**Ball screw linear axis module, 100 mm stroke**

**Who it is for**
- Small machine builders and laboratories that need one motorised, guided movement ready to bolt in.
- We are a specialist maker and sell through dealers, who must be able to change a motor with hand tools.
- Middle price: cost matters, but so does accuracy. 1,200 a year.

**What it must do**
- Rated travel 100 mm, thrust 300 N, speed 50 mm/s.
- Payload 50 kg lying flat, 10 kg upright. It holds position while powered.
- Smallest full-step move 0.03 mm or finer; positioning error within 0.1 mm.
- 500 km of travel with the full payload lying flat and centred.
- A set-up mistake that creeps the table onto either end of travel at full motor current must do no damage.

**Room**
- At most 360 mm long with motor, 90 mm wide and 75 mm high, without the cable.
- Table top at most 65 mm above the mounting face.
- At most 3.5 kg.
- A fixture plate that overhangs the table must pass over the end away from the motor.

**What it mates with**
- Customers' fixtures: four M5 threads on 30 x 60 mm in the table.
- Motor: NEMA 23 flange (38.1 mm pilot, holes on a 47.14 mm square). Some customers fit their own NEMA 17 motor (22 mm pilot, holes on a 31 mm square).
- Customer's cabinet: 24 V DC, two-phase stepper driver, up to 3 A a phase, GX16 four-pole connector.
- Users add switches and feet along the side without drilling.

**Surroundings**
- Dry, indoor, light dust.
- The customer's machine provides guards, limit switching and the stop circuit.

## Design

**1. The load that sizes the frame is a stalled motor**

The rated duty is mild. With a 5 mm lead at 90% efficiency, 300 N asks 300 × 0.005 / (2π × 0.9) = 0.27 N m. Bringing 50 kg and the rotor to speed in 0.05 s adds about 0.11, and I allow 0.05 for drag: 0.43 N m in all.

A 42 frame motor gives about that standing still and less at speed. I take a 57 frame stepper of 1.9 N m at 2.8 A. Creeping onto a stop, it pushes 2π × 0.9 × 1.9 / 0.005 = 2,150 N, seven times the rated thrust. The thrust path has to be sized for that, not for 300 N.

**2. Motor in line, screw and guides in one plane**

A motor folded beside the screw would shorten the axis, but its 56.4 mm body breaks the 90 mm width; folded above, it breaks the 75 mm height. In line, the axis is 324 mm long.

Guide shafts under the screw would stack a 21 mm bush below a 28 mm nut, and the table would pass 65 mm. So the screw and both shafts lie 40 mm above the mounting face: 20 of base, 4 of gap and half of a 32 mm carriage. The table is at 56 mm. Idle plate and bearing block end at 55, so an overhanging fixture passes them.

**3. A 16 x 5 rolled screw**

A full step moves 5 / 200 = 0.025 mm. A 10 mm lead would give 0.05 and double the torque. At lead 5, 50 mm/s is 600 rpm. The 16 mm screw has a 13.2 mm root, which leaves a 12.8 mm shoulder for bearings of 10 mm bore.

A round flange on the nut's 38 mm bolt circle is taller than the carriage. The nut is ordered with two lugs instead, set diagonally between the bushes.

**4. Round shafts that also tie the frame together**

Profiled rails are stiffer, but they need a long milled seat on the base and leave the bearing block to resist the stall alone. That would be 2,150 × 20 / 8 / 2 = 2.7 kN at each hold-down screw, too much for thin slot lips.

Two 12 mm shafts, pressed into the idle plate and locked in the block, carry thrust at the screw's own height. An M10 x 1 set screw at 10 N m presses with 10 / (0.2 × 0.01) = 5 kN. Two screws, two faces each, at 0.15 friction hold 3 kN. I estimate that 40% of the stall still reaches the base, or 1.1 kN a hold-down screw.

Each shaft carries one 47 mm ball bush. Two 30 mm bushes in line would resist tipping far better and still fit the length, but they add two bushes and about 13 mm. One bush meets the centred flat payload's life, so one is drawn; its low moment rating stays open, as the check below shows.

**5. One end fixed, one end floating**

Two 7900 angular-contact bearings sit back to back on a 4 mm shoulder in the block. Each stands 1.45 / 0.38 = 3.8 kN of thrust, 1.8 times the stall. A spacer between the inner rings is ground to the measured shoulder. A lock nut at 8 N m clamps the stack with 8 / (0.2 × 0.01) = 4 kN, almost none of it through the balls.

At the idle end a 6900 floats in its seat, so heat and length errors don't load the screw. It lies 0.5 mm below the plate's face: the carriage stops on the plate, not on the bearing.

**6. A rigid coupling, aligned by assembly**

A flexible coupling forgives misalignment but puts a spring in the drive. I use a rigid clamp sleeve with two jaws. An M3 screw at 1.5 N m pulls 2.5 kN, and 2 × 0.15 × 2,500 × 0.004 = 3.0 N m holds the 1.9, even before the jaw's leverage is counted. The price is care: the motor's recess locates only within 0.05 mm, so the clamped jaw centres the motor before its screws are tightened.

**7. A base that users can bolt to**

A solid plate would need drilling for every switch. A 20 x 80 slotted profile in 6063-T6 has slots all round and four cores that take the end plates' M6 screws. Two 4 mm dowels locate the block. Four M5 nuts wait in each side slot, since feet along one side alone would leave the other edge free.

**8. Cable**

Four motor leads run in one sleeve to a GX16-4 plug, whose contacts take 5 A. No cable moves.

**Making, at 1,200 a year**

- Base: stock profile, sawn, ends milled square, cores tapped. No die to pay for.
- Plates, block and carriage: milled 6061-T6, tumbled, black anodised. Castings would still need every seat bored. In the idle plate, block and carriage, the seats that must line up are bored in one set-up.
- Shafts: stock hardened, chromed 12 h6, cut and chamfered.
- Coupling: turned and slit 6061-T6. Spacer and lock nut: turned free-cutting steel.
- Bought: screw and nut, bushes, bearings, circlip, motor, plug, slot nuts, screws, dowels.

**Assembly and service**

1. Slide ten slot nuts into the base; drop in the dowels.
2. Bond the bushes in the carriage on gauge shafts.
3. Fit screw and nut to the carriage; add bearings, spacer, block, lock nut, coupling, idle bearing and circlip.
4. Lower this group onto the dowels. Screw the block down through its wells, before the shafts close them.
5. Press the shafts into the idle plate and feed them through bushes and block.
6. Tighten the idle plate with the carriage beside it, then the shaft screws.
7. Fit the motor plate. Stand the axis on its idle plate, set the motor on, clamp its jaw, then tighten its four screws crosswise.
8. Grease the nut and run the whole stroke.

The motor comes off with one jaw screw and four M4 screws. On an upright axis, first rest the table on its lower stop or prop it, because the open jaw frees the screw. Idle plate and shafts draw out as one.

**Check against the brief**

- Travel: met, 122 mm between stops, 11 spare at each end.
- Flat payload and thrust: guides met for a centred payload at steady speed. 250 N and 300 × 0.016 / 2 = 2.4 N m on each bush equal about 565 N of its 810 N static rating. At steady speed, what is left allows the payload only about 7 mm off centre along the travel. With its centre of mass 50 mm above the table, the 0.05 s ramp uses most of that: 50 × 0.066 / 2 = 1.7 N m a bush. That makes about 780 N of the 810, too close to call met: a longer ramp must be set before release.
- Upright 10 kg: met for a centre of mass 50 mm above the table, 98 × 0.066 / 2 = 3.2 N m a bush against 6.2. Full thrust at the table adds 2.4, 5.6 in all before any ramp; that case isn't shown, and its ramp and load height have to be worked out. Powered holding: met, by the motor's current: (300 + 102) × 0.005 / (2π) = 0.32 N m of its 1.9. Holding without power: missed. There is no brake; unpowered, the table can run down. Before release, axes for upright use must get a motor with a brake that closes without power; the model that follows doesn't have it yet. With the carriage's own 4 N, the brake has to hold at least (98 + 4) × 0.005 / (2π) = 0.08 N m. Which one fits the length and mass left, and how the customer's cabinet feeds it, has to be worked out.
- Speed: to be tested, since motor torque falls at 600 rpm.
- Smallest move: met, 0.025 mm.
- Positioning: to be tested; the screw is class C7.
- Life: bushes met by rating for a centred payload, 50 × (630 / 250)³ = 800 km. Little more than 1 mm off centre along the travel brings it down to 500. With a centred payload and full thrust at the table it drops to about 70 km. The nut's life is to be tested: where the shafts sag, part of the payload reaches the screw through it.
- Creeping onto a stop: to be tested, because the shafts' share is an estimate. A stall against something at table height puts 17 N m on each bush and overloads it. Before release, either two bushes a shaft must be worked out for this, or the buyer asked whether fixtures can be kept clear of the motor plate.
- Size: met, 324 x 80 x 68.2 mm without the brake, table at 56. The brake may add 360 − 324 = 36 mm at most; to be checked when it is chosen.
- Mass: about 3.0 kg estimated without the brake, to be weighed. That leaves about 0.5 kg for the brake, also to be checked.
- Overhang: met at the idle end, 1 mm nominal. Under a centred payload, the shafts' sag and the tilt that comes with it take up to about 0.2 mm of it. Toward the motor, the motor plate stands above the table.
- Table threads: met, four M5 on 30 x 60 mm, but only 4.5 mm deep, because the bushes lie below.
- NEMA 23: met, a 38.2 mm recess and four M4 on a 47.14 mm square. NEMA 17: met at the flange; its 2 mm pilot enters the bore by only 0.5. A 5 mm shaft would be loose in the 8 mm jaw, so axes ordered for such a motor need a coupling with that jaw bored 5, which isn't in the model yet and must be drawn. It would hold 2 × 0.15 × 2,500 × 0.0025 = 1.9 N m, and a 24 mm shaft fills 8 of its 12 mm.
- Supply and connector: met without the brake, 2.8 A. The motor takes all four contacts, so the brake needs a second plug; whether the customer's cabinet can switch it is to be checked.
- Side fixing: met on both sides; the top and bottom slots need drop-in nuts.
- Motor change with hand tools: met without the brake, with the alignment step above. The screw is turned in that step, so a brake must be powered open for it.
- Surroundings: met for dry, guarded use. Light dust: to be tested, since screw and shafts lie open and only nut, bushes and bearings are sealed or shielded.
- Price: not costed; parts, machining and assembly have to be priced at 1,200 a year first.

design.py (build123d, millimetres) builds the pieces and their assembly, and ends with product, the parts list, where each made piece names the folder of its shop programs. Its other words: bodies: what moves as one, the first standing still; joins: how the copies of a body hold; joints: a tree, each at 0 in the pose drawn; stops: copies that meet at the end of a range; couples: gears, screws, belts and cables; cables: drawn only; order: each copy with the way it comes from, and how far; show: about six seconds of the product at work; carries: the load of its use; yearly: how many are made in a year; spec: the ratings, loads, sizes and flows of such a product; drives: what moves each axis; tools: tool points with their payload; unit: two parts of one bought reducer or screw. Part 1 of 2:

FILE: design.py
"""Open-frame ball screw linear axis: 80 wide, 16 x 5 screw, 100 stroke, 57 frame stepper."""

import math

from build123d import *


# ---- Layout: x runs from the idle plate's inner face toward the motor
WIDTH = 80
BASE_L = 228
BASE_H = 20
AXIS_Z = 40  # screw and shafts lie in one plane
TOP_Z = 56
TABLE_PROUD = 1  # a load that overhangs the table passes over idle plate and block
FRAME_TOP_Z = TOP_Z - TABLE_PROUD
PLATE_T = 10
BLOCK_T = 16
COUPLING_SPACE = 40
BLOCK_X = BASE_L - COUPLING_SPACE - BLOCK_T
BLOCK_MID_X = BLOCK_X + BLOCK_T / 2
MOTOR_X = BASE_L + PLATE_T
CARRIAGE_X = 115
STROKE = 100  # rated
SHAFT_Y = 28.5  # 29 would leave only 0.5 of wall beside the bushes
CORNER_R = 0.8  # outline corners of the milled pieces
EDGE = 0.4  # broken edges
LEAD_IN = 0.4  # mouths of seats and threads

# ---- Threads: major diameter, pitch, clearance hole, counterbore
M3, M4, M5, M6, M10 = 3, 4, 5, 6, 10
PITCH = {M3: 0.5, M4: 0.7, M5: 0.8, M6: 1, M10: 1}
CLEAR = {M3: 3.4, M4: 4.5, M5: 5.5, M6: 6.6}
SINK = {M3: 6, M6: 11}
DRILL_ANGLE = 140

# ---- Base: 20-series T-slot profile 20 x 80, slot 6
CELL = 20
CELL_YS = [(k - 1.5) * CELL for k in range(4)]
SLOT_OPEN = 6.2
SLOT_LIP = 1.8
SLOT_W = 11  # inside of the slots
SLOT_UPRIGHT = 3.4  # depth at which the slot's sides turn in at 45 degrees
SLOT_DEEP = 6
WEB = 1.5  # between a slot and a void
PROFILE_R = 1.5
PROFILE_FILLET = 0.5
CORE_D = 5
CORE_THREAD_L = 19
CORE_LEAD_IN = 0.2

# ---- Dowels that carry the thrust from the block into the base; each stands on the floor of a void
DOWEL_D = 4
DOWEL_L = 26
DOWEL_Y = CELL
DOWEL_HOLE_D = DOWEL_D + 0.02  # F7, since the dowels are used as sold
DOWEL_CORE_D = 3.8
DOWEL_SEAT = 9  # in the block
DOWEL_DRILL_L = 10
DOWEL_LEAD_IN = 0.2

# ---- Slot nuts M5
T_NUT_L = 10
T_NUT_W = 10.6  # under the lips
T_NUT_T = 3.6
T_NUT_BEVEL = 2.2
T_NUT_RIB_W = 5.8
T_NUT_RIB_H = 1.4
SIDE_NUTS = 4  # in each side slot
SIDE_NUT_PITCH = 10.5

# ---- Bearings: a deep-groove 6900 at the idle end, two angular-contact 7900 back to back in the block
BEARING_BORE = 10
BEARING_D = 22
BEARING_B = 6
INNER_RING_D = 13.8
OUTER_RING_BORE = 18.2
OUTER_RING_FRONT_BORE = 19.6  # the thin side of a 7900
SHIELD_BORE = 14
SHIELD_SUNK = 0.3
BEARING_EDGE = 0.3
BEARING_SEAT_D = BEARING_D + 0.01  # H7: the outer rings stand still, and go in by hand

# ---- Spacer between the inner rings of the 7900s; it is ground to its block's measured shoulder within 0.005
SPACER_L = BLOCK_T - 2 * BEARING_B
SPACER_D = 13.5
SPACER_BORE = 10.1
SPACER_EDGE = 0.2

# ---- Guide shafts, stock shafting 12 h6: pressed into the idle plate, locked in the block, and pilots for the motor plate
SHAFT_D = 12
SHAFT_PLAY = 0.02
SHAFT_SEAT_D = SHAFT_D + SHAFT_PLAY  # F7, since the shafting is used as sold
SHAFT_PRESS_D = SHAFT_D - 0.03  # S7, in the idle plate
SHAFT_SEAT = 8  # depth of the blind bores in the plates
SHAFT_END_GAP = 1  # so that the motor plate seats on the base
SHAFT_L = BASE_L + 2 * SHAFT_SEAT - SHAFT_END_GAP
SHAFT_CHAMFER_L = 1
SHAFT_CHAMFER_ANGLE = 30
SHAFT_CHAMFER = SHAFT_CHAMFER_L * math.tan(math.radians(SHAFT_CHAMFER_ANGLE))
SHAFT_SCREW_L = 6  # a set screw M10 x 1 in each of the block's wells
SHAFT_SCREW_POINT_D = 8
SHAFT_SCREW_KEY = 5

# ---- Ball bushes of medium length, the longest that the carriage holds
BUSH_D = 21
BUSH_L = 47
BUSH_SPAN = 40
BUSH_GROOVE_W = 1.3
BUSH_GROOVE_D = 20
BUSH_SEAL_D = 18.4
BUSH_SEAL_T = 1.4
BUSH_SEAL_SUNK = 0.6

# ---- End plates
PLATE_LIFT = 0.3  # so that the base alone bears on the table
PLATE_SCREW_SINK = 6.5
IDLE_HOLE_D = 14
IDLE_SUNK = 0.5  # the carriage stops on the plate, never on the bearing
IDLE_SEAT = 8.5  # bearing, circlip and 0.9 to float
MOTOR_PLATE_H = 67
MOTOR_BORE_D = 22  # pilot of a NEMA 17 motor
NEMA17_PITCH = 31
NEMA17_RECESS = 42.5
NEMA17_RECESS_R = 3.5
NEMA17_RECESS_DEEP = 0.5  # shallow, so that the low pilot of a NEMA 23 motor reaches its own recess
NEMA17_SINK = 3.5
NEMA23_PITCH = 47.14
NEMA23_RECESS_D = 38.2  # locates the pilot within 0.05; the clamped coupling sets the rest
NEMA23_RECESS_DEEP = 2

# ---- Bearing block
BLOCK_H = FRAME_TOP_Z - BASE_H
BLOCK_SHOULDER_D = 19
BLOCK_SCREW_Y = CELL_YS[-1]
BLOCK_FOOT = 6.6  # metal under the screw heads
WELL_D = M10 - PITCH[M10]  # the core of the shaft screw's thread, which passes an M5 head
WELL_THREAD_L = 12
WELL_LEAD_IN = 0.2

# ---- Carriage
CARRIAGE_L = 50
CARRIAGE_H = 32
TABLE_PITCH_X = 30
TABLE_PITCH_Y = 60
TABLE_MID_PITCH = 30
TABLE_THREAD_L = 4.5  # ends 1 above the bush, so a screw that is too long binds before it gets there; each bears 7 kN
TABLE_DRILL_L = 8  # the core holes open into the bush seats
TABLE_MID_THREAD_L = 6
TABLE_MID_DRILL_L = 8
BUSH_LEAD_IN = 0.3
BUSH_SEAT_D = BUSH_D + 0.03  # F7, with room for the retaining compound that holds the bush without squeezing it
BUSH_SEAT = (CARRIAGE_L + BUSH_L) / 2  # the bush lies in the middle
PASSAGE_D = 19  # for screw and shafts, on the idle side
LOBE_PLAY = 0.3
LOBE_DEEP = 10.5
NUT_SEAT = 47
NUT_THREAD_L = 7.2
NUT_DRILL_L = 9
SIDE_HOLE_D = 3  # the retaining compound is fed in here, clear of the bush's seals
SIDE_HOLE_Z = 6
SIDE_HOLE_L = 7

# ---- Ball screw 16 x 5, C7, with its ends machined to order
SCREW_D = 16
LEAD = 5
BALL_D = 3.175  # 1/8 inch
BALL_CIRCLE_D = 16.6
GROOVE_R = 1.7
SHOULDER_D = 12.8
SHOULDER_L = 1
SCREW_CHAMFER = 1
IDLE_JOURNAL_L = 9
CIRCLIP_GROOVE_D = 9.6  # DIN 471 10 x 1
CIRCLIP_GROOVE_W = 1.1
FIXED_JOURNAL_L = 15.5
RELIEF_D = 8.6
RELIEF_L = 1.5
LOCK_THREAD_END = 24.5  # from the fixed shoulder; the coupling stops on it
DRIVE_D = 8
DRIVE_PLAY = 0.02
DRIVE_L = 10.5
DRIVE_END = LOCK_THREAD_END + DRIVE_L
JOURNAL_CHAMFER = 0.5

# ---- Ball nut, three circuits; no stock flange fits the carriage, so it is ordered with two lugs
NUT_D = 28
NUT_L = 42
NUT_BORE = 17
NUT_PLAY = 0.02
NUT_PCD = 38
LUG_W = 9
LUG_T = 6
LUG_ANGLE = 33  # from the plane of the shafts
WIPER_D = 21
WIPER_T = 3
GREASE_HOLE_D = 2  # for a needle nozzle: into the nut's open end above the screw, then down to the balls behind the wiper
GREASE_HOLE_R = (WIPER_D + NUT_D) / 4
GREASE_WAY_D = 1.5
GREASE_WAY_Z = 5  # from that end
CIRCUITS = 3
CIRCUIT_BALLS = 13
CIRCUIT_FIRST = 12  # from the nut's plain end to the first return
RETURN_L = 11
RETURN_W = 5.5
RETURN_SLANT = 45
NUT_X = CARRIAGE_X + CARRIAGE_L / 2 - LOBE_DEEP + LUG_T - NUT_L  # its plain end

# ---- Circlip DIN 471 10 x 1
CIRCLIP_T = 1
CIRCLIP_LUG = 3.3
CIRCLIP_B = 1.8
CIRCLIP_HOLE = 1.5
CIRCLIP_WIDE = 3
CIRCLIP_GAP = 2.4

# ---- Lock nut of the fixed bearings: at 8 N m it clamps inner rings and spacer with 4 kN, and its screw locks it
LOCK_NUT_D = 18
LOCK_NUT_L = 8
LOCK_NUT_NOSE = 1
LOCK_NUT_NOSE_D = 13.5
LOCK_NUT_LEAD_IN = 0.2
LOCK_NUT_FLATS = 16
LOCK_SCREW_Z = (LOCK_NUT_L + LOCK_NUT_NOSE) / 2
LOCK_SCREW_L = 4
LOCK_TIP_D = 1.4
LOCK_TIP_OUT = 0.7
LOCK_TIP_IN = 0.8
LOCK_SCREW_KEY = 1.5
LOCK_SCREW_SOCKET = 1.2

# ---- Coupling: a rigid clamp sleeve, slit along its length; a cross slit parts its two jaws, and a cap screw draws each shut
COUPLING_D = 20
COUPLING_L = 25
COUPLING_X = BLOCK_X + LOCK_THREAD_END + COUPLING_L / 2
COUPLING_TURN = 115  # where its screws' heads point, from +y toward +z
COUPLING_EDGE = 0.3
SLIT_W = 1
COUPLING_SCREW_Y = 6.5  # from the axis
COUPLING_SCREW_Z = 6.5  # from the middle
COUPLING_SCREW_SEAT = 3.5  # from the middle of the long slit to the head

# ---- Stepper motor, NEMA 23
MOTOR_S = 56.4
MOTOR_L = 76
MOTOR_FLANGE_T = 5
MOTOR_FLANGE_R = 4
MOTOR_FRONT = 10
MOTOR_REAR = 12
MOTOR_HOLE_D = 5.1
MOTOR_NOTCH = 9.7  # hollow corners, for the screw heads
MOTOR_NOTCH_R = 5
MOTOR_RIB_R = 2
MOTOR_PILOT_D = 38.1  # NEMA 23
MOTOR_PILOT_H = 1.6
MOTOR_SHAFT_L = 30  # the long shaft, which fills its jaw of the coupling
MOTOR_FLAT = 0.5  # it faces the coupling's slit
MOTOR_FLAT_L = 15
MOTOR_SHAFT_HOLE_D = 9
MOTOR_ROOM_D = 48  # the inside of the motor
MOTOR_CAP_WALL = 5
MOTOR_POLES = 8
MOTOR_POLE_W = 5
MOTOR_SHOE_W = 10
MOTOR_SHOE_T = 1.5
MOTOR_COIL_T = 2.5
MOTOR_COIL_H = 5
MOTOR_ROTOR_D = 32
MOTOR_AIR_GAP = 0.2
MOTOR_MAGNET_T = 3
MOTOR_BEARING_D = 22
MOTOR_BEARING_B = 7
MOTOR_END_WALL = 1.5
MOTOR_END_PLAY = 0.1
MOTOR_SHOULDER_D = 11
GROMMET_W = 12
GROMMET_T = 6
GROMMET_OUT = 2
GROMMET_Z = MOTOR_L - MOTOR_REAR + GROMMET_T / 2  # from the flange's face
LEAD_D = 1.5
LEAD_PITCH = 1.7
SLEEVE_D = 6

# ---- Cable plug GX16-4
PLUG_PINS = 4
PLUG_PC = 7.6
PLUG_PIN_D = 1.5
PLUG_THREAD = 16
PLUG_RING_D = 19
PLUG_RING_Z = 3.5
PLUG_STOP = 10.5
PLUG_SLEEVE = 12.9
PLUG_BODY = 17
PLUG_L = 39
PLUG_CABLE = 7

LOW = (Align.CENTER, Align.CENTER, Align.MIN)
HIGH = (Align.CENTER, Align.CENTER, Align.MAX)


# ---------------------------------------------------------------- features that several pieces share


def square_pattern(pitch, z=0):
    return [(a * pitch / 2, z + b * pitch / 2) for a, b in ((-1, -1), (1, -1), (1, 1), (-1, 1))]


def lug_places():
    """The ball nut's two screws, as (y, z) from the screw's axis."""
    y, z = NUT_PCD / 2 * math.cos(math.radians(LUG_ANGLE)), NUT_PCD / 2 * math.sin(math.radians(LUG_ANGLE))
    return [(y, z), (-y, -z)]


def table_places():
    return [(a * TABLE_PITCH_X / 2, b * TABLE_PITCH_Y / 2) for a, b in ((-1, -1), (1, -1), (1, 1), (-1, 1))]


def table_mid_places():
    return [(0, -TABLE_MID_PITCH / 2), (0, TABLE_MID_PITCH / 2)]


def on_x_face(x, way, places):
    """Places (y, z) on the face at x that looks along +x (way = 1) or -x (way = -1)."""
    return Locations(*[Plane((x, y, z), z_dir=(way, 0, 0)) for y, z in places])


def seat(d, depth, lead_in=LEAD_IN):
    """A flat-bottomed bore with a lead-in."""
    Hole(d / 2, depth)
    Cone(d / 2, d / 2 + lead_in, lead_in, align=HIGH, mode=Mode.SUBTRACT)


def blind_hole(d, core, depth, drill_l, lead_in=LEAD_IN):
    """A tapped or reamed hole with the rest of its core hole and the drill's point below it."""
    point = core / 2 / math.tan(math.radians(DRILL_ANGLE / 2))
    with BuildPart(mode=Mode.PRIVATE) as hole:
        with BuildSketch(Plane.XZ):
            Polygon((0, 0), (0, -drill_l - point), (core / 2, -drill_l), (core / 2, -depth), (d / 2, -depth), (d / 2, -lead_in), (d / 2 + lead_in, 0), align=None)
        revolve(axis=Axis.Z)
    return hole.part


def blind_thread(d, thread_l, drill_l):
    return blind_hole(d, d - PITCH[d], thread_l, drill_l)


def clamp_screw_planes(x):
    """The coupling's two screws, at x along their axes."""
    return [Plane((x, COUPLING_SCREW_Y, z), z_dir=(1, 0, 0)) for z in (-COUPLING_SCREW_Z, COUPLING_SCREW_Z)]


def slab(thickness, bottom, top):
    """A plate across the axis, from x = 0, with its edges broken."""
    with BuildPart(mode=Mode.PRIVATE) as plate:
        with BuildSketch(Plane.YZ):
            with Locations((0, (bottom + top) / 2)):
                RectangleRounded(WIDTH, top - bottom, CORNER_R)
        extrude(amount=thickness)
        levels = plate.edges().group_by(Axis.X)
        chamfer(levels[0] + levels[-1], EDGE)
    return plate.part


# ---------------------------------------------------------------- made pieces


def profile_outline():
    """The base's section as corners (y, z) about its middle, anticlockwise."""
    floor = SLOT_W / 2 - (SLOT_DEEP - SLOT_UPRIGHT)
    half = [(SLOT_OPEN / 2, 0), (SLOT_OPEN / 2, SLOT_LIP), (SLOT_W / 2, SLOT_LIP), (SLOT_W / 2, SLOT_UPRIGHT), (floor, SLOT_DEEP)]
    slot = [(-u, v) for u, v in half] + half[::-1]
    lower = [(y + u, v - BASE_H / 2) for y in CELL_YS for u, v in slot]
    side = [(WIDTH / 2 - v, u) for u, v in slot]
    corners = lower + [(WIDTH / 2, -BASE_H / 2)] + side + [(WIDTH / 2, BASE_H / 2)]
    return corners + [(-y, -z) for y, z in corners]


def profile_voids():
    """The three hollows between the cores."""
    wide, narrow = CELL / 2 - (BASE_H / 2 - SLOT_DEEP), CELL / 2 - SLOT_W / 2 - WEB
    waist = SLOT_W / 2 - (SLOT_DEEP - SLOT_UPRIGHT)
    quarter = [(wide, waist), (narrow, waist + wide - narrow), (narrow, BASE_H / 2 - SLOT_LIP)]
    upper = quarter + [(-u, v) for u, v in quarter[::-1]]
    void = upper + [(-u, -v) for u, v in upper]
    return [[(y + CELL / 2 + u, v) for u, v in void] for y in CELL_YS[:-1]]


def make_base():
    with BuildPart() as base:
        with BuildSketch(Plane.YZ) as section:
            Polygon(*profile_outline(), align=None)
            for void in profile_voids():
                Polygon(*void, align=None, mode=Mode.SUBTRACT)
            fillet(section.vertices(), PROFILE_FILLET)
            RectangleRounded(WIDTH, BASE_H, PROFILE_R, mode=Mode.INTERSECT)
            with Locations(*[(y, 0) for y in CELL_YS]):
                Circle(CORE_D / 2, mode=Mode.SUBTRACT)
        extrude(amount=BASE_L)
        for x, way in ((0, -1), (BASE_L, 1)):  # the cores are tapped M6 at both ends
            with on_x_face(x, way, [(y, 0) for y in CELL_YS]):
                seat(M6, CORE_THREAD_L, CORE_LEAD_IN)
        with Locations(*[(BLOCK_MID_X, y, BASE_H / 2) for y in (-DOWEL_Y, DOWEL_Y)]):
            seat(DOWEL_HOLE_D, SLOT_UPRIGHT, DOWEL_LEAD_IN)
    return base.part


def make_idle_plate():
    """Its outer face lies at x = 0."""
    with BuildPart() as plate:
        add(slab(PLATE_T, PLATE_LIFT, FRAME_TOP_Z))
        with on_x_face(PLATE_T, 1, [(0, AXIS_Z)]):  # seat of bearing 6900
            seat(BEARING_SEAT_D, IDLE_SEAT)
            Hole(IDLE_HOLE_D / 2)
        with on_x_face(PLATE_T, 1, [(-SHAFT_Y, AXIS_Z), (SHAFT_Y, AXIS_Z)]):
            seat(SHAFT_PRESS_D, SHAFT_SEAT)
        with on_x_face(0, -1, [(y, BASE_H / 2) for y in CELL_YS]):
            CounterBoreHole(CLEAR[M6] / 2, SINK[M6] / 2, PLATE_SCREW_SINK)
    return plate.part


def make_motor_plate():
    """Its inner face lies at x = 0; the outer face takes a NEMA 23 or a NEMA 17 motor."""
    with BuildPart() as plate:
        add(slab(PLATE_T, PLATE_LIFT, MOTOR_PLATE_H))
        with BuildSketch(Plane.YZ.offset(PLATE_T)):
            with Locations((0, AXIS_Z)):
                RectangleRounded(NEMA17_RECESS, NEMA17_RECESS, NEMA17_RECESS_R)
        extrude(amount=-NEMA17_RECESS_DEEP, mode=Mode.SUBTRACT)
        with on_x_face(PLATE_T, 1, [(0, AXIS_Z)]):
            Hole(NEMA23_RECESS_D / 2, NEMA23_RECESS_DEEP)
        with on_x_face(PLATE_T, 1, square_pattern(NEMA23_PITCH, AXIS_Z)):
            seat(M4, PLATE_T)
        with on_x_face(PLATE_T, 1, [(y, BASE_H / 2) for y in CELL_YS]):
            CounterBoreHole(CLEAR[M6] / 2, SINK[M6] / 2, PLATE_SCREW_SINK)
        with on_x_face(0, -1, [(0, AXIS_Z)]):
            seat(MOTOR_BORE_D, PLATE_T)
        with on_x_face(0, -1, square_pattern(NEMA17_PITCH, AXIS_Z)):
            CounterBoreHole(CLEAR[M3] / 2, SINK[M3] / 2, NEMA17_SINK)
        with on_x_face(0, -1, [(-SHAFT_Y, AXIS_Z), (SHAFT_Y, AXIS_Z)]):
            seat(SHAFT_SEAT_D, SHAFT_SEAT)
    return plate.part


def make_bearing_block():
    """It stands on z = 0, with its carriage side at x = 0."""
    axis = AXIS_Z - BASE_H
    with BuildPart() as block:
        add(slab(BLOCK_T, 0, BLOCK_H))
        for x, way in ((0, -1), (BLOCK_T, 1)):
            with on_x_face(x, way, [(0, axis)]):  # seats of bearings 7900
                seat(BEARING_SEAT_D, BEARING_B)
            with on_x_face(x, way, [(-SHAFT_Y, axis), (SHAFT_Y, axis)]):
                seat(SHAFT_SEAT_D, BLOCK_T)
        with on_x_face(0, -1, [(0, axis)]):
            Hole(BLOCK_SHOULDER_D / 2)
        with Locations(*[(BLOCK_T / 2, y, BLOCK_H) for y in (-BLOCK_SCREW_Y, BLOCK_SCREW_Y)]):  # wells: a block screw under each shaft, a set screw above it
            CounterBoreHole(CLEAR[M5] / 2, WELL_D / 2, BLOCK_H - BLOCK_FOOT)
            seat(M10, WELL_THREAD_L, WELL_LEAD_IN)
        with Locations(*[Plane((BLOCK_T / 2, y, 0), z_dir=(0, 0, -1)) for y in (-DOWEL_Y, DOWEL_Y)]):
            add(blind_hole(DOWEL_HOLE_D, DOWEL_CORE_D, DOWEL_SEAT, DOWEL_DRILL_L), mode=Mode.SUBTRACT)
    return block.part


def make_carriage():
    """Its middle lies on the screw's axis."""
    end, top = CARRIAGE_L / 2, CARRIAGE_H / 2
    with BuildPart() as carriage:
        with BuildSketch():
            RectangleRounded(CARRIAGE_L, WIDTH, CORNER_R)
        extrude(amount=top, both=True)
        levels = carriage.edges().group_by(Axis.Z)
        chamfer(levels[0] + levels[-1], EDGE)
        with on_x_face(end, 1, [(-SHAFT_Y, 0), (SHAFT_Y, 0)]):  # seats of the ball bushes
            seat(BUSH_SEAT_D, BUSH_SEAT, BUSH_LEAD_IN)
            Hole(PASSAGE_D / 2)
        with on_x_face(end, 1, [(0, 0)]):  # seat H7 of the ball nut
            seat(NUT_D, NUT_SEAT)
            Hole(PASSAGE_D / 2)
        with BuildSketch(Plane.YZ.offset(end)):  # lobes for the nut's lugs and screw heads
            SlotCenterToCenter(NUT_PCD, LUG_W + 2 * LOBE_PLAY, rotation=LUG_ANGLE)
        extrude(amount=-LOBE_DEEP, mode=Mode.SUBTRACT)
        with on_x_face(end - LOBE_DEEP, 1, lug_places()):
            add(blind_thread(M4, NUT_THREAD_L, NUT_DRILL_L), mode=Mode.SUBTRACT)
        with Locations(*[(x, y, top) for x, y in table_places()]):
            add(blind_thread(M5, TABLE_THREAD_L, TABLE_DRILL_L), mode=Mode.SUBTRACT)
        with Locations(*[(x, y, top) for x, y in table_mid_places()]):
            add(blind_thread(M5, TABLE_MID_THREAD_L, TABLE_MID_DRILL_L), mode=Mode.SUBTRACT)
        with Locations(*[Plane((0, way * WIDTH / 2, SIDE_HOLE_Z), z_dir=(0, way, 0)) for way in (-1, 1)]):
            Hole(SIDE_HOLE_D / 2, SIDE_HOLE_L)
    return carriage.part


def make_guide_shaft():
    r, tip = SHAFT_D / 2, SHAFT_D / 2 - SHAFT_CHAMFER
    with BuildPart() as shaft:
        with BuildSketch(Plane.XZ):
            Polygon((0, 0), (tip, 0), (r, SHAFT_CHAMFER_L), (r, SHAFT_L - SHAFT_CHAMFER_L), (tip, SHAFT_L), (0, SHAFT_L), align=None)
        revolve(axis=Axis.Z)
    return shaft.part


def make_coupling():
    """Along z about its middle; the long slit lies at +y, and the jaws with the screws' heads at +x."""
    with BuildPart() as coupling:
        with BuildSketch():
            Circle(COUPLING_D / 2)
            Circle(DRIVE_D / 2, mode=Mode.SUBTRACT)
        extrude(amount=COUPLING_L / 2, both=True)
        chamfer(coupling.edges().filter_by(GeomType.CIRCLE), COUPLING_EDGE)
        Box(SLIT_W, COUPLING_D, COUPLING_L, align=(Align.CENTER, Align.MIN, Align.CENTER), mode=Mode.SUBTRACT)  # the long slit
        Box(COUPLING_D, COUPLING_D, SLIT_W, align=(Align.MIN, Align.CENTER, Align.CENTER), mode=Mode.SUBTRACT)  # the cross slit
        with Locations(*clamp_screw_planes(COUPLING_D / 2)):
            CounterBoreHole(CLEAR[M3] / 2, SINK[M3] / 2, COUPLING_D / 2 - COUPLING_SCREW_SEAT, COUPLING_D / 2)
            Hole(M3 / 2)
    return coupling.part


def make_bearing_spacer():
    with BuildPart() as spacer:
        with BuildSketch():
            Circle(SPACER_D / 2)
            Circle(SPACER_BORE / 2, mode=Mode.SUBTRACT)
        extrude(amount=SPACER_L)
        chamfer(spacer.edges().filter_by(GeomType.CIRCLE), SPACER_EDGE)
    return spacer.part


def make_lock_nut():
    """Its nose, which bears on the inner ring alone, lies on z = 0."""
    with BuildPart() as nut:
        with Locations((0, 0, LOCK_NUT_NOSE)):
            Cylinder(LOCK_NUT_D / 2, LOCK_NUT_L - LOCK_NUT_NOSE, align=LOW)
        chamfer(nut.edges().filter_by(GeomType.CIRCLE), EDGE)
        Cylinder(LOCK_NUT_NOSE_D / 2, LOCK_NUT_NOSE, align=LOW)
        Box(LOCK_NUT_D, LOCK_NUT_FLATS, LOCK_NUT_L, align=LOW, mode=Mode.INTERSECT)  # for a 16 spanner
        with Locations(Plane.XY.offset(LOCK_NUT_L), Plane.YX):
            CounterSinkHole(M10 / 2, M10 / 2 + LOCK_NUT_LEAD_IN, LOCK_NUT_L, 90)
        with Locations(Plane((LOCK_NUT_D / 2, 0, LOCK_SCREW_Z), z_dir=(1, 0, 0))):
            Hole(M3 / 2, LOCK_NUT_D / 2)
    return nut.part


# ---------------------------------------------------------------- ball screw, bought; z = 0 lies on the idle plate's inner face


def ball_track(z):
    """One right-hand turn of the balls' track, starting on +x at height z."""
    with BuildPart(mode=Mode.PRIVATE) as track:
        with BuildLine() as path:
            Helix(LEAD, LEAD, BALL_CIRCLE_D / 2, center=(0, 0, z))
        with BuildSketch(Plane.XZ):
            with Locations((BALL_CIRCLE_D / 2, z)):
                Circle(GROOVE_R)
        sweep(path=path.line, is_frenet=True)
    return track.part


def make_ball_screw():
    """Rolled and induction hardened; the ends are soft."""
    start, end = SHOULDER_L, BLOCK_X - SHOULDER_L
    with BuildPart() as screw:
        with Locations((0, 0, start)):
            Cylinder(SCREW_D / 2, end - start, rotation=(0, 0, 90), align=LOW)
        chamfer(screw.edges().filter_by(GeomType.CIRCLE), SCREW_CHAMFER)
        with Locations(*[(0, 0, k * LEAD) for k in range(-1, BLOCK_X // LEAD + 1)]):
            add(ball_track(0), mode=Mode.SUBTRACT)
        journal, groove, c = BEARING_BORE / 2, CIRCLIP_GROOVE_D / 2, JOURNAL_CHAMFER
        with BuildSketch(Plane.XZ):  # floating end
            with Locations((0, -IDLE_SUNK)):
                Polygon(
                    (0, -IDLE_JOURNAL_L), (journal - c, -IDLE_JOURNAL_L), (journal, c - IDLE_JOURNAL_L), (journal, -BEARING_B - CIRCLIP_GROOVE_W),
                    (groove, -BEARING_B - CIRCLIP_GROOVE_W), (groove, -BEARING_B), (journal, -BEARING_B), (journal, 0),
                    (SHOULDER_D / 2, 0), (SHOULDER_D / 2, start + IDLE_SUNK), (0, start + IDLE_SUNK), align=None,
                )
        revolve(axis=Axis.Z)
        drive = (DRIVE_D - DRIVE_PLAY) / 2
        with BuildSketch(Plane.XZ):  # fixed end: journal, relief, thread M10 x 1, drive end
            with Locations((0, BLOCK_X)):
                Polygon(
                    (0, -SHOULDER_L), (SHOULDER_D / 2, -SHOULDER_L), (SHOULDER_D / 2, 0), (journal, 0), (journal, FIXED_JOURNAL_L),
                    (RELIEF_D / 2, FIXED_JOURNAL_L), (RELIEF_D / 2, FIXED_JOURNAL_L + RELIEF_L), (M10 / 2, FIXED_JOURNAL_L + RELIEF_L),
                    (M10 / 2, LOCK_THREAD_END - c), (M10 / 2 - c, LOCK_THREAD_END), (drive, LOCK_THREAD_END),
                    (drive, DRIVE_END - c), (drive - c, DRIVE_END), (0, DRIVE_END), align=None,
                )
        revolve(axis=Axis.Z)
    return screw.part


def circuit_zs():
    """Where each circuit's return lies along the nut; the returns stand a third of a turn apart."""
    return [CIRCUIT_FIRST + k * LEAD * (1 + 1 / CIRCUITS) for k in range(CIRCUITS)]


def return_planes():
    """A return lies across the crest between the two ends of its circuit."""
    turns = [2 * math.pi * ((NUT_X + z) / LEAD - 0.5) for z in circuit_zs()]
    return [Plane((0, 0, z), x_dir=(0, 0, 1), z_dir=(math.cos(a), math.sin(a), 0)) for z, a in zip(circuit_zs(), turns)]


def make_ball_nut():
    """Its plain end lies on z = 0."""
    with BuildPart() as nut:
        Cylinder((NUT_D - NUT_PLAY) / 2, NUT_L, align=LOW)
        chamfer(nut.edges().sort_by(Axis.Z)[0], 2 * LEAD_IN)
        with BuildSketch(Plane.XY.offset(NUT_L)):
            SlotCenterToCenter(NUT_PCD, LUG_W, rotation=LUG_ANGLE)
            with Locations(*lug_places()):
                Circle(CLEAR[M4] / 2, mode=Mode.SUBTRACT)
        extrude(amount=-LUG_T)
        Cylinder(NUT_BORE / 2, NUT_L, rotation=(0, 0, 90), align=LOW, mode=Mode.SUBTRACT)
        with Locations(*[(0, 0, k * LEAD - NUT_X % LEAD) for k in range(NUT_L // LEAD + 1)]):
            add(ball_track(0), mode=Mode.SUBTRACT)
        with Locations((0, 0, 0), (0, 0, NUT_L - WIPER_T)):
            Cylinder(WIPER_D / 2, WIPER_T, align=LOW, mode=Mode.SUBTRACT)
        with Locations((0, GREASE_HOLE_R, NUT_L)):
            Hole(GREASE_HOLE_D / 2, GREASE_WAY_Z + GREASE_WAY_D)
        with Locations(Plane((0, NUT_D / 2, NUT_L - GREASE_WAY_Z), z_dir=(0, 1, 0))):  # the carriage's seat shuts the outer mouth
            Hole(GREASE_WAY_D / 2, NUT_D / 2)
        with BuildSketch(*return_planes()):
            SlotOverall(RETURN_L, RETURN_W, rotation=RETURN_SLANT)
        extrude(amount=NUT_D, mode=Mode.SUBTRACT)
    return nut.part


def make_ball_returns():
    """Three inserts in the nut's wall; their channels are left out."""
    with BuildPart() as returns:
        with BuildSketch(*return_planes()):
            SlotOverall(RETURN_L, RETURN_W, rotation=RETURN_SLANT)
        extrude(amount=NUT_D)
        Cylinder(NUT_D / 2 - 0.2, NUT_L, rotation=(0, 0, 45), align=LOW, mode=Mode.INTERSECT)
        Cylinder(NUT_BORE / 2, NUT_L, rotation=(0, 0, 45), align=LOW, mode=Mode.SUBTRACT)
    return returns.part


def make_balls():
    """The loaded balls of the three circuits."""
    step = (BALL_D + 0.1) / (math.pi * BALL_CIRCLE_D) * LEAD
    heights = [z + (k - (CIRCUIT_BALLS - 1) / 2) * step for z in circuit_zs() for k in range(CIRCUIT_BALLS)]
    with BuildPart() as balls:
        with Locations(*[Rot(0, 0, 360 * (NUT_X + z) / LEAD) * Pos(BALL_CIRCLE_D / 2, 0, z) for z in heights]):
            Sphere(BALL_D / 2)
    return balls.part


def make_wipers():
    with BuildPart() as wipers:
        with BuildSketch(Plane.XY, Plane.XY.offset(NUT_L - WIPER_T)):
            Circle(WIPER_D / 2)
            Circle(SCREW_D / 2 + 0.1, mode=Mode.SUBTRACT)
        extrude(amount=WIPER_T)
    return wipers.part


# ---------------------------------------------------------------- stepper motor, bought; its flange's face lies on z = 0, the body above


def motor_section():
    """The stack's outline, with hollow corners."""
    with BuildSketch(mode=Mode.PRIVATE) as section:
        Rectangle(MOTOR_S, MOTOR_S)
        with GridLocations(MOTOR_S, MOTOR_S, 2, 2):
            RectangleRounded(2 * MOTOR_NOTCH, 2 * MOTOR_NOTCH, MOTOR_NOTCH_R, mode=Mode.SUBTRACT)
        fillet([v for v in section.vertices() if max(abs(v.X), abs(v.Y)) > MOTOR_S / 2 - 0.01], MOTOR_RIB_R)
    return section.sketch


def make_motor_caps():
    with BuildPart() as caps:
        with BuildSketch():
            RectangleRounded(MOTOR_S, MOTOR_S, MOTOR_FLANGE_R)
            with Locations(*square_pattern(NEMA23_PITCH)):
                Circle(MOTOR_HOLE_D / 2, mode=Mode.SUBTRACT)
        extrude(amount=MOTOR_FLANGE_T)
        Cylinder(MOTOR_PILOT_D / 2, MOTOR_PILOT_H, align=HIGH)
        chamfer(caps.edges().sort_by(Axis.Z)[0], BEARING_EDGE)
        extrude(motor_section(), amount=MOTOR_FRONT)
        with BuildSketch(Plane.XY.offset(MOTOR_L - MOTOR_REAR)):
            add(motor_section())
        extrude(amount=MOTOR_REAR)
        with BuildSketch(Plane.XY.offset(MOTOR_CAP_WALL)):  # room for the coils' ends
            Circle(MOTOR_ROOM_D / 2)
        extrude(amount=MOTOR_L - 2 * MOTOR_CAP_WALL, mode=Mode.SUBTRACT)
        with Locations((0, 0, MOTOR_END_WALL - MOTOR_PILOT_H)):  # bearing seats
            Cylinder(MOTOR_BEARING_D / 2, MOTOR_L + MOTOR_PILOT_H - 2 * MOTOR_END_WALL, align=LOW, mode=Mode.SUBTRACT)
        Hole(MOTOR_SHAFT_HOLE_D / 2)
        with Locations((-MOTOR_S / 2, 0, GROMMET_Z)):
            Box(MOTOR_S - MOTOR_ROOM_D + 2 * GROMMET_OUT, GROMMET_W, GROMMET_T, mode=Mode.SUBTRACT)
    return caps.part


def make_motor_stator():
    bore = MOTOR_ROTOR_D / 2 + MOTOR_AIR_GAP
    with BuildPart() as stator:
        with BuildSketch(Plane.XY.offset(MOTOR_FRONT)):
            add(motor_section())
            Circle(MOTOR_ROOM_D / 2, mode=Mode.SUBTRACT)
            with PolarLocations(0, MOTOR_POLES):
                Rectangle(MOTOR_ROOM_D / 2 + 1, MOTOR_POLE_W, align=(Align.MIN, Align.CENTER))
            with PolarLocations(bore + MOTOR_SHOE_T, MOTOR_POLES):
                Rectangle(2 * MOTOR_SHOE_T, MOTOR_SHOE_W, align=(Align.MAX, Align.CENTER))
            Circle(bore, mode=Mode.SUBTRACT)
        extrude(amount=MOTOR_L - MOTOR_FRONT - MOTOR_REAR)
    return stator.part


def make_motor_coils():
    stack = MOTOR_L - MOTOR_FRONT - MOTOR_REAR
    first = MOTOR_ROTOR_D / 2 + MOTOR_AIR_GAP + MOTOR_SHOE_T
    with BuildPart() as coils:
        with BuildSketch(*[Plane.YZ.rotated((0, 0, 360 * k / MOTOR_POLES)).offset(first) for k in range(MOTOR_POLES)]):
            with Locations((0, MOTOR_FRONT + stack / 2)):
                RectangleRounded(MOTOR_POLE_W + 2 * MOTOR_COIL_T, stack + 2 * MOTOR_COIL_T, MOTOR_COIL_T)
                Rectangle(MOTOR_POLE_W, stack, mode=Mode.SUBTRACT)
        extrude(amount=MOTOR_COIL_H)
    return coils.part


def motor_bearing_zs():
    return [MOTOR_END_WALL - MOTOR_PILOT_H, MOTOR_L - MOTOR_END_WALL - MOTOR_BEARING_B]


def make_motor_bearings():
    with BuildPart() as bearings:
        with BuildSketch(*[Plane.XY.offset(z) for z in motor_bearing_zs()]):
            Circle(MOTOR_BEARING_D / 2)
            Circle(DRIVE_D / 2 + DRIVE_PLAY, mode=Mode.SUBTRACT)
        extrude(amount=MOTOR_BEARING_B)
        chamfer(bearings.edges().filter_by(GeomType.CIRCLE), BEARING_EDGE)
    return bearings.part


def make_motor_rotor():
    front, rear = motor_bearing_zs()
    stack = MOTOR_L - MOTOR_FRONT - MOTOR_REAR
    with BuildPart() as rotor:
        with Locations((0, 0, -MOTOR_SHAFT_L)):
            Cylinder((DRIVE_D - DRIVE_PLAY) / 2, MOTOR_SHAFT_L + MOTOR_L - MOTOR_END_WALL, align=LOW)
        chamfer(rotor.edges().filter_by(GeomType.CIRCLE), JOURNAL_CHAMFER)
        with Locations((0, DRIVE_D / 2 - MOTOR_FLAT, -MOTOR_SHAFT_L)):
            Box(DRIVE_D, DRIVE_D, MOTOR_FLAT_L, align=(Align.CENTER, Align.MIN, Align.MIN), mode=Mode.SUBTRACT)
        with Locations((0, 0, front + MOTOR_BEARING_B + MOTOR_END_PLAY / 2)):  # shoulders at the two bearings
            Cylinder(MOTOR_SHOULDER_D / 2, rear - front - MOTOR_BEARING_B - MOTOR_END_PLAY, align=LOW)
        with Locations((0, 0, MOTOR_FRONT + stack / 2)):  # two pole wheels with the magnet between them; teeth left out
            Cylinder(MOTOR_ROTOR_D / 2, stack)
            Cylinder(MOTOR_ROTOR_D / 2, MOTOR_MAGNET_T, mode=Mode.SUBTRACT)
            Cylinder(MOTOR_ROTOR_D / 2 - 1, MOTOR_MAGNET_T)
    return rotor.part


def make_motor_grommet():
    with BuildPart() as grommet:
        with BuildSketch(Plane.YZ.offset(-MOTOR_S / 2 - GROMMET_OUT)):
            with Locations((0, GROMMET_Z)):
                Rectangle(GROMMET_W, GROMMET_T)
                SlotCenterToCenter(3 * LEAD_PITCH, LEAD_PITCH, mode=Mode.SUBTRACT)
        extrude(amount=(MOTOR_S - MOTOR_ROOM_D) / 2 + GROMMET_OUT)
        chamfer(grommet.faces().sort_by(Axis.X)[0].outer_wire().edges(), GROMMET_OUT / 2)
    return grommet.part


# ---------------------------------------------------------------- other bought parts


def make_cap_screw(d, length, head_d, key):
    """ISO 4762"""
    with BuildPart() as screw:
        Cylinder(d / 2, length, align=HIGH)
        Cylinder(head_d / 2, d, align=LOW)
        rims = screw.edges().filter_by(GeomType.CIRCLE).sort_by(Axis.Z)
        chamfer([rims[0], rims[-1]], d / 10)
        with BuildSketch(Plane.XY.offset(d)):
            RegularPolygon(key / 2, 6, major_radius=False)
        extrude(amount=-0.55 * d, mode=Mode.SUBTRACT)
    return screw.part


def make_shaft_screw():
    """A set screw with a flat point, which lies on z = 0."""
    with BuildPart() as screw:
        Cylinder(M10 / 2, SHAFT_SCREW_L, align=LOW)
        chamfer(screw.edges().sort_by(Axis.Z)[0], (M10 - SHAFT_SCREW_POINT_D) / 2)
        chamfer(screw.edges().sort_by(Axis.Z)[-1], PITCH[M10] / 2)
        with BuildSketch(Plane.XY.offset(SHAFT_SCREW_L)):
            RegularPolygon(SHAFT_SCREW_KEY / 2, 6, major_radius=False)
        extrude(amount=-0.6 * SHAFT_SCREW_L, mode=Mode.SUBTRACT)
    return screw.part


def make_dowel():
    """ISO 2338"""
    with BuildPart() as dowel:
        Cylinder(DOWEL_D / 2, DOWEL_L, align=LOW)
        chamfer(dowel.edges().filter_by(GeomType.CIRCLE), DOWEL_D / 10)
    return dowel.part


def make_lock_screw():
    """The brass tip's end lies on z = 0."""
    with BuildPart() as screw:
        with Locations((0, 0, LOCK_TIP_OUT)):
            Cylinder(M3 / 2, LOCK_SCREW_L - LOCK_TIP_OUT, align=LOW)
        chamfer(screw.edges().filter_by(GeomType.CIRCLE), 0.6 * PITCH[M3])
        with Locations((0, 0, LOCK_TIP_OUT)):
            Cylinder(LOCK_TIP_D / 2, LOCK_TIP_IN, align=LOW, mode=Mode.SUBTRACT)
        with BuildSketch(Plane.XY.offset(LOCK_SCREW_L)):
            RegularPolygon(LOCK_SCREW_KEY / 2, 6, major_radius=False)
        extrude(amount=-LOCK_SCREW_SOCKET, mode=Mode.SUBTRACT)
    return screw.part


def make_lock_screw_tip():
    with BuildPart() as tip:
        Cylinder(LOCK_TIP_D / 2, LOCK_TIP_OUT + LOCK_TIP_IN, align=LOW)
        chamfer(tip.edges().sort_by(Axis.Z)[0], 0.08 * LOCK_TIP_D)
    return tip.part


def make_inner_ring():
    with BuildPart() as ring:
        with BuildSketch():
            Circle(INNER_RING_D / 2)
            Circle(BEARING_BORE / 2, mode=Mode.SUBTRACT)
        extrude(amount=BEARING_B)
    return ring.part


def make_outer_ring(front_bore=OUTER_RING_BORE):
    """With its two shields; its back, which takes the thrust, lies on z = 0."""
    with BuildPart() as ring:
        Cylinder(BEARING_D / 2, BEARING_B, align=LOW)
        chamfer(ring.edges().filter_by(GeomType.CIRCLE), BEARING_EDGE)
        for face, bore in ((Plane.YX, OUTER_RING_BORE), (Plane.XY.offset(BEARING_B), front_bore)):
            with Locations(face):
                CounterBoreHole(SHIELD_BORE / 2, bore / 2, SHIELD_SUNK)
    return ring.part


def make_ball_bush():
    with BuildPart() as bush:
        Cylinder(BUSH_D / 2, BUSH_L, align=LOW)
        chamfer(bush.edges().filter_by(GeomType.CIRCLE), BUSH_D * 0.02)
        with Locations((0, 0, (BUSH_L - BUSH_SPAN) / 2), (0, 0, (BUSH_L + BUSH_SPAN) / 2 - BUSH_GROOVE_W)):
            Cylinder(BUSH_D, BUSH_GROOVE_W, align=LOW, mode=Mode.SUBTRACT)
            Cylinder(BUSH_GROOVE_D / 2, BUSH_GROOVE_W, align=LOW)
        with Locations(Plane.XY.offset(BUSH_L), Plane.YX):
            CounterBoreHole(SHAFT_D / 2 + SHAFT_PLAY, BUSH_SEAL_D / 2, BUSH_SEAL_SUNK + BUSH_SEAL_T)
    return bush.part


def make_bush_seals():
    """The two end seals lie a little inside the sleeve."""
    with BuildPart() as seals:
        with BuildSketch(Plane.XY.offset(BUSH_SEAL_SUNK), Plane.XY.offset(BUSH_L - BUSH_SEAL_SUNK - BUSH_SEAL_T)):
            Circle(BUSH_SEAL_D / 2)
            Circle(SHAFT_D / 2 + SHAFT_PLAY, mode=Mode.SUBTRACT)
        extrude(amount=BUSH_SEAL_T)
    return seals.part


def make_circlip():
    inner = CIRCLIP_GROOVE_D / 2
    across = CIRCLIP_GAP / 2 + CIRCLIP_WIDE / 2
    down = math.sqrt((inner + CIRCLIP_LUG - CIRCLIP_HOLE) ** 2 - across**2)
    with BuildPart() as ring:
        with BuildSketch() as flat:
            with Locations((0, 0.2 * CIRCLIP_B)):
                Circle(inner + 0.8 * CIRCLIP_B)
            with Locations((-across, -0.6 * inner), (across, -0.6 * inner)):
                Rectangle(CIRCLIP_WIDE, inner + CIRCLIP_LUG, align=(Align.CENTER, Align.MAX))
            Circle(inner + CIRCLIP_LUG, mode=Mode.INTERSECT)
            Circle(inner, mode=Mode.SUBTRACT)
            Rectangle(CIRCLIP_GAP, inner + 2 * CIRCLIP_LUG, align=(Align.CENTER, Align.MAX), mode=Mode.SUBTRACT)
            fillet(flat.vertices(), 0.15 * CIRCLIP_B)
            with Locations((-across, -down), (across, -down)):
                Circle(CIRCLIP_HOLE / 2, mode=Mode.SUBTRACT)
        extrude(amount=CIRCLIP_T)
    return ring.part


def make_slot_nut():
    """Its shoulders lie on z = 0, and the slot runs along x."""
    with BuildPart() as nut:
        with BuildSketch(Plane.YZ) as section:
            Rectangle(T_NUT_W, T_NUT_T, align=(Align.CENTER, Align.MAX))
            chamfer(section.vertices().group_by(Axis.Y)[0], T_NUT_BEVEL)
            chamfer(section.vertices().group_by(Axis.Y)[-1], EDGE)
            Rectangle(T_NUT_RIB_W, T_NUT_RIB_H, align=(Align.CENTER, Align.MIN))
        extrude(amount=T_NUT_L / 2, both=True)
        Hole(M5 / 2)
    return nut.part


def make_plug_body():
    """Its front end lies on z = 0, and the cable leaves along +z."""
    back, clamp = PLUG_STOP + 3.7, PLUG_L - 3.5
    with BuildPart() as body:
        Cylinder(PLUG_SLEEVE / 2, back, align=LOW)
        with Locations((0, 0, PLUG_STOP + 0.2)):  # keeps the ring on
            Cylinder(PLUG_SLEEVE / 2 + 0.7, 1.3, align=LOW)
        with Locations((0, PLUG_SLEEVE / 2 - 0.2, 0)):  # the key
            Box(1.8, 0.9, PLUG_STOP, align=LOW)
        with BuildSketch(Plane.XZ):
            Polygon((0, back), (PLUG_BODY / 2, back), (PLUG_BODY / 2, PLUG_L - 11), (PLUG_CABLE / 2 + 2, PLUG_L - 8), (PLUG_CABLE / 2 + 2, PLUG_L), (0, PLUG_L), align=None)
        revolve(axis=Axis.Z)
        with Locations((0, 0, clamp)):  # cable clamp
            Box(PLUG_BODY, 5, 5)
            Box(PLUG_BODY + 1, 1.2, 8, mode=Mode.SUBTRACT)
        with Locations(*[Location((way * (PLUG_BODY / 2 - 1.6), -2.5, clamp), (90, 0, 0)) for way in (-1, 1)]):
            Cylinder(1.5, 1.2, align=LOW)
        Hole(PLUG_CABLE / 2)
        Cylinder(PLUG_SLEEVE / 2 - 0.7, back, align=LOW, mode=Mode.SUBTRACT)
    return body.part


def make_plug_ring():
    with BuildPart() as ring:
        with BuildSketch(Plane.XY.offset(PLUG_RING_Z)):
            Circle(PLUG_RING_D / 2)
            with PolarLocations(PLUG_RING_D / 2, 30):
                Rectangle(0.7, 0.8, mode=Mode.SUBTRACT)
        extrude(amount=PLUG_STOP + 3.6 - PLUG_RING_Z)
        Cylinder(PLUG_THREAD / 2, PLUG_STOP + 1.6, align=LOW, mode=Mode.SUBTRACT)
        Hole(PLUG_SLEEVE / 2 + 0.1)
    return ring.part


def make_plug_insert():
    with BuildPart() as insert:
        with BuildSketch(Plane.XY.offset(0.4)):
            Circle(PLUG_SLEEVE / 2 - 0.7)
            with PolarLocations(PLUG_PC / 2, PLUG_PINS, start_angle=45):
                Circle(PLUG_PIN_D / 2 + 0.35, mode=Mode.SUBTRACT)
        extrude(amount=PLUG_STOP + 2)
    return insert.part


def make_plug_contacts():
    with BuildPart() as contacts:
        with PolarLocations(PLUG_PC / 2, PLUG_PINS, start_angle=45):
            with Locations((0, 0, 0.6)):
                Cylinder(PLUG_PIN_D / 2 + 0.35, PLUG_STOP + 2, align=LOW)
                Cylinder(PLUG_PIN_D / 2, PLUG_STOP, align=LOW, mode=Mode.SUBTRACT)
    return contacts.part


# ---------------------------------------------------------------- assembly


def along(x, y=0, z=AXIS_Z, way=1):
    """A place whose z runs along the travel (way = -1: against it) and whose x lies along +y."""
    return Plane((x, y, z), x_dir=(0, 1, 0), z_dir=(way, 0, 0)).location

IDLE_BEARING_X = -IDLE_SUNK - BEARING_B
LUG_X = NUT_X + NUT_L
SIDE_NUT_Z = BASE_H / 2 - (SLOT_OPEN - T_NUT_RIB_W) / 2  # they lie on the slot's lower lip

# The motor's cable: out of the grommet, into the sleeve, and down to its plug on the bench
GROMMET_X = MOTOR_X + GROMMET_Z
SLEEVE_START = Vector(GROMMET_X + 8, -43, 41)
SLEEVE_WAY = Vector(1, -1, 0).normalized()
SLEEVE_BENDS = [([340, -68, 37], [1, -0.8, -0.2]), ([400, -70, 19], [1, 0.6, -0.3])]
PLUG_WAY = Vector(1, 0.3, 0).normalized()
PLUG_BACK = Vector(456, -40, PLUG_RING_D / 2)

if __name__ == "__main__":
    spindle = along(0)
    nut = along(NUT_X)
    motor = along(MOTOR_X)
    coupling = along(COUPLING_X) * Rot(0, 0, COUPLING_TURN)
    lock_nut = along(BLOCK_X + BLOCK_T) * Rot(0, 0, 90)
    lock_screw = lock_nut * Pos(M10 / 2, 0, LOCK_SCREW_Z) * Rot(0, 90, 0)
    plug = Plane(PLUG_BACK + PLUG_WAY * PLUG_L, x_dir=(0, 0, 1), z_dir=-PLUG_WAY).location
    thrust_bearings = [along(BLOCK_MID_X + way * SPACER_L / 2, way=way) for way in (-1, 1)]
    bushes = [along(CARRIAGE_X - BUSH_L / 2, y) for y in (-SHAFT_Y, SHAFT_Y)]
    shaft, shaft_screw, slot_nut, dowel = make_guide_shaft(), make_shaft_screw(), make_slot_nut(), make_dowel()
    bush, bush_seals = make_ball_bush(), make_bush_seals()
    thrust_inner_ring, thrust_outer_ring = make_inner_ring(), make_outer_ring(OUTER_RING_FRONT_BORE)
    m6x20, m5x12 = make_cap_screw(M6, 20, 10, 5), make_cap_screw(M5, 12, 8.5, 4)
    m4x12, m3x10 = make_cap_screw(M4, 12, 7, 3), make_cap_screw(M3, 10, 5.5, 2.5)
    assembly = Compound(children=[
        Pos(0, 0, BASE_H / 2) * make_base(),  # Base-1
        Pos(-PLATE_T, 0, 0) * make_idle_plate(),  # Idle plate-1
        Pos(BASE_L, 0, 0) * make_motor_plate(),  # Motor plate-1
        *[along(PLATE_SCREW_SINK - PLATE_T, y, BASE_H / 2, -1) * m6x20 for y in CELL_YS],  # Plate screw
        *[along(MOTOR_X - PLATE_SCREW_SINK, y, BASE_H / 2) * m6x20 for y in CELL_YS],  # Plate screw
        Pos(BLOCK_X, 0, BASE_H) * make_bearing_block(),  # Bearing block-1
        *[Pos(BLOCK_MID_X, y, BASE_H + BLOCK_FOOT) * m5x12 for y in (-BLOCK_SCREW_Y, BLOCK_SCREW_Y)],  # Block screw
        *[Pos(BLOCK_MID_X, y, SLOT_LIP) * dowel for y in (-DOWEL_Y, DOWEL_Y)],  # Block dowel
        *[Pos(BLOCK_MID_X, y, BASE_H - SLOT_LIP) * slot_nut for y in (-BLOCK_SCREW_Y, BLOCK_SCREW_Y)],  # Slot nut
        *[Pos(BASE_L - (k + 0.5) * SIDE_NUT_PITCH, way * (WIDTH / 2 - SLOT_LIP), SIDE_NUT_Z) * Rot(-90 * way, 0, 0) * slot_nut for way in (-1, 1) for k in range(SIDE_NUTS)],  # Slot nut
        *[along(-SHAFT_SEAT, y) * shaft for y in (-SHAFT_Y, SHAFT_Y)],  # Guide shaft
        *[Pos(BLOCK_MID_X, y, AXIS_Z + SHAFT_D / 2) * shaft_screw for y in (-BLOCK_SCREW_Y, BLOCK_SCREW_Y)],  # Shaft screw
        Pos(CARRIAGE_X, 0, AXIS_Z) * make_carriage(),  # Carriage-1
        *[place * bush for place in bushes],  # Ball bush
        *[place * bush_seals for place in bushes],  # Ball bush seals
        spindle * make_ball_screw(),  # Ball screw-1
        nut * make_ball_nut(),  # Ball nut-1
        nut * make_balls(),  # Ball nut balls-1
        nut * make_ball_returns(),  # Ball nut returns-1
        nut * make_wipers(),  # Ball nut wipers-1
        *[along(LUG_X, y, AXIS_Z + z) * m4x12 for y, z in lug_places()],  # Nut screw
        along(IDLE_BEARING_X) * make_inner_ring(),  # Bearing inner ring-1
        along(IDLE_BEARING_X) * make_outer_ring(),  # Bearing outer ring-1
        along(IDLE_BEARING_X - CIRCLIP_T) * make_circlip(),  # Circlip-1
        *[place * thrust_inner_ring for place in thrust_bearings],  # Thrust bearing inner ring
        *[place * thrust_outer_ring for place in thrust_bearings],  # Thrust bearing outer ring
        along(BLOCK_X + BEARING_B) * make_bearing_spacer(),  # Bearing spacer-1
        lock_nut * make_lock_nut(),  # Lock nut-1
        lock_screw * make_lock_screw(),  # Lock screw-1
        lock_screw * make_lock_screw_tip(),  # Lock screw tip-1
        coupling * make_coupling(),  # Coupling-1
        *[coupling * plane.location * m3x10 for plane in clamp_screw_planes(COUPLING_SCREW_SEAT)],  # Coupling screw
        motor * make_motor_caps(),  # Motor caps-1
        motor * make_motor_stator(),  # Motor stator-1
        motor * make_motor_coils(),  # Motor coils-1
        motor * make_motor_bearings(),  # Motor bearings-1
        motor * Rot(0, 0, COUPLING_TURN) * make_motor_rotor(),  # Motor rotor-1
        motor * make_motor_grommet(),  # Motor grommet-1
        *[along(MOTOR_X + MOTOR_FLANGE_T, y, z) * m4x12 for y, z in square_pattern(NEMA23_PITCH, AXIS_Z)],  # Motor screw
        plug * make_plug_body(),  # Plug body-1
        plug * make_plug_ring(),  # Plug ring-1
        plug * make_plug_insert(),  # Plug insert-1
        plug * make_plug_contacts(),  # Plug contacts-1
    ])


def copies(name, first, last=None):
    return [f"{name}-{k}" for k in range(first, (last or first) + 1)]


def thread(male, d, start, end):
    return {"male": male, "d": d, "pitch": PITCH[d], "from": [0, 0, start], "to": [0, 0, end]}


BALL_SCREW = "ball screw and nut 16 x 5, thread 170 long, flange trimmed to two lugs, grease hole, 7.6 kN"
BALL_BUSH = "linear ball bush 12 x 21 x 47, medium, 630 N"
THRUST_BEARING = "angular contact ball bearing 7900, 10 x 22 x 6, 25 degrees, flush ground, sealed, 2.9 kN"
MOTOR = "NEMA stepper motor 23, 56 x 76, hollow corners, D shaft 8 x 30, 1.9 N m, 2.8 A"
PLUG = "GX aviation plug GX16-4, 4 contacts, 7 mm cable, 200 V, 5 A"
LOCK_SCREW = "set screw with brass tip M3 x 4, socket 1.5"
BLACK = "#202125 anodised aluminium"
NUT_PARTS = ["Ball nut-1", "Ball nut balls-1", "Ball nut returns-1", "Ball nut wipers-1"]
MOTOR_PARTS = ["Motor caps-1", "Motor stator-1", "Motor coils-1", "Motor bearings-1", "Motor grommet-1", "Motor rotor-1"]
PLUG_PARTS = ["Plug body-1", "Plug ring-1", "Plug insert-1", "Plug contacts-1"]
TO_IDLE = CARRIAGE_L / 2 - CARRIAGE_X
TO_BLOCK = BLOCK_X - CARRIAGE_L / 2 - CARRIAGE_X
SPARE = (TO_BLOCK - TO_IDLE - STROKE) / 2
FROM_IDLE, FROM_MOTOR, FROM_ABOVE = [-1, 0, 0], [1, 0, 0], [0, 0, 1]
COUPLING_WAY = [0, math.cos(math.radians(COUPLING_TURN)), math.sin(math.radians(COUPLING_TURN))]
THRUST = 300
MOTOR_TORQUE = 1.9  # N m, holding, at the full current
SCREW_EFFICIENCY = 0.9
STALL_THRUST = math.floor(2 * math.pi * SCREW_EFFICIENCY * MOTOR_TORQUE * 1000 / LEAD)
PAYLOAD_KG = 50
LEAD_COLOURS = ["red", "green", "yellow", "blue"]

product = {
    "name": "Ball screw linear axis, 100 mm stroke",
    "yearly": 1200,
    "pieces": {
        "Base": {"folder": "base", "material": "aluminium 6063-T6", "finish": "anodised aluminium"},
        "Idle plate": {"folder": "idle_plate", "material": "aluminium 6061-T6", "finish": BLACK},
        "Motor plate": {"folder": "motor_plate", "material": "aluminium 6061-T6", "finish": BLACK},
        "Bearing block": {"folder": "bearing_block", "material": "aluminium 6061-T6", "finish": BLACK},
        "Carriage": {"folder": "carriage", "material": "aluminium 6061-T6", "finish": BLACK},
        "Guide shaft": {"folder": "guide_shaft", "material": "hardened shaft steel", "finish": "chrome"},
        "Coupling": {"folder": "coupling", "material": "aluminium 6061-T6", "finish": "#1796cf anodised aluminium"},
        "Bearing spacer": {"folder": "bearing_spacer", "material": "free-cutting steel 11SMnPb30", "finish": "ground steel"},
        "Lock nut": {"folder": "lock_nut", "material": "free-cutting steel 11SMnPb30", "finish": "blackened steel"},
        "Ball screw": {"bought": BALL_SCREW, "material": "bearing steel", "finish": "bright steel", "grams": 256,
                       "threads": [thread(True, M10, BLOCK_X + FIXED_JOURNAL_L + RELIEF_L, BLOCK_X + LOCK_THREAD_END)]},
        "Ball nut": {"bought": BALL_SCREW, "material": "bearing steel", "finish": "grey steel", "grams": 113},
        "Ball nut balls": {"bought": BALL_SCREW, "material": "bearing steel", "finish": "bright steel", "grams": 5},
        "Ball nut returns": {"bought": BALL_SCREW, "material": "acetal (POM)", "finish": "red plastic", "grams": 1.2},
        "Ball nut wipers": {"bought": BALL_SCREW, "material": "acetal (POM)", "finish": "white plastic", "grams": 1.5},
        # Each bush bears 810 N or 6.2 N m standing. The payload puts 250 N on it, and the rated thrust at the table 2.4 N m: as much as 565 N in all.
        "Ball bush": {"bought": BALL_BUSH, "material": "bearing steel", "finish": "ground steel", "grams": 50},
        "Ball bush seals": {"bought": BALL_BUSH, "material": "rubber NBR", "finish": "black rubber", "grams": 0.5},
        # The idle bearing floats and takes no thrust. The balls of all three bearings are left out
        "Bearing inner ring": {"bought": "BEARING 6900"},
        "Bearing outer ring": {"bought": "BEARING 6900"},
        # 1.45 kN standing, against which an axial load counts 0.38 times: each bears 3.8 kN of thrust, 1.8 times the stall.
        "Thrust bearing inner ring": {"bought": THRUST_BEARING, "material": "bearing steel", "finish": "ground steel", "grams": 3.4},
        "Thrust bearing outer ring": {"bought": THRUST_BEARING, "material": "bearing steel", "finish": "ground steel", "grams": 6},
        "Circlip": {"bought": "shaft circlip DIN 471 10 x 1, groove 9.6 x 1.1", "material": "spring steel", "finish": "blackened spring steel", "grams": 0.43},
        "Slot nut": {"bought": "sliding T-slot nut for 20-series profile, slot 6, M5", "material": "mild steel", "finish": "zinc steel", "grams": 2.3,
                     "threads": [thread(False, M5, T_NUT_RIB_H, -T_NUT_T)]},
        "Plate screw": {"bought": "ISO4762 M6x20", "finish": "blackened steel"},
        "Block screw": {"bought": "ISO4762 M5x12", "finish": "blackened steel"},
        "Nut screw": {"bought": "ISO4762 M4x12", "finish": "blackened steel"},
        "Motor screw": {"bought": "ISO4762 M4x12"},
        "Coupling screw": {"bought": "ISO4762 M3x10", "finish": "blackened steel"},
        "Block dowel": {"bought": "ISO2338 4x26"},
        "Shaft screw": {"bought": "set screw M10 x 1, 6 long, flat point, socket 5", "material": "steel, 45H", "finish": "blackened steel", "grams": 2.8,
                        "threads": [thread(True, M10, 0, SHAFT_SCREW_L)]},
        "Lock screw": {"bought": LOCK_SCREW, "material": "steel, 45H", "finish": "black steel", "grams": 0.12,
                       "threads": [thread(True, M3, LOCK_TIP_OUT, LOCK_SCREW_L)]},
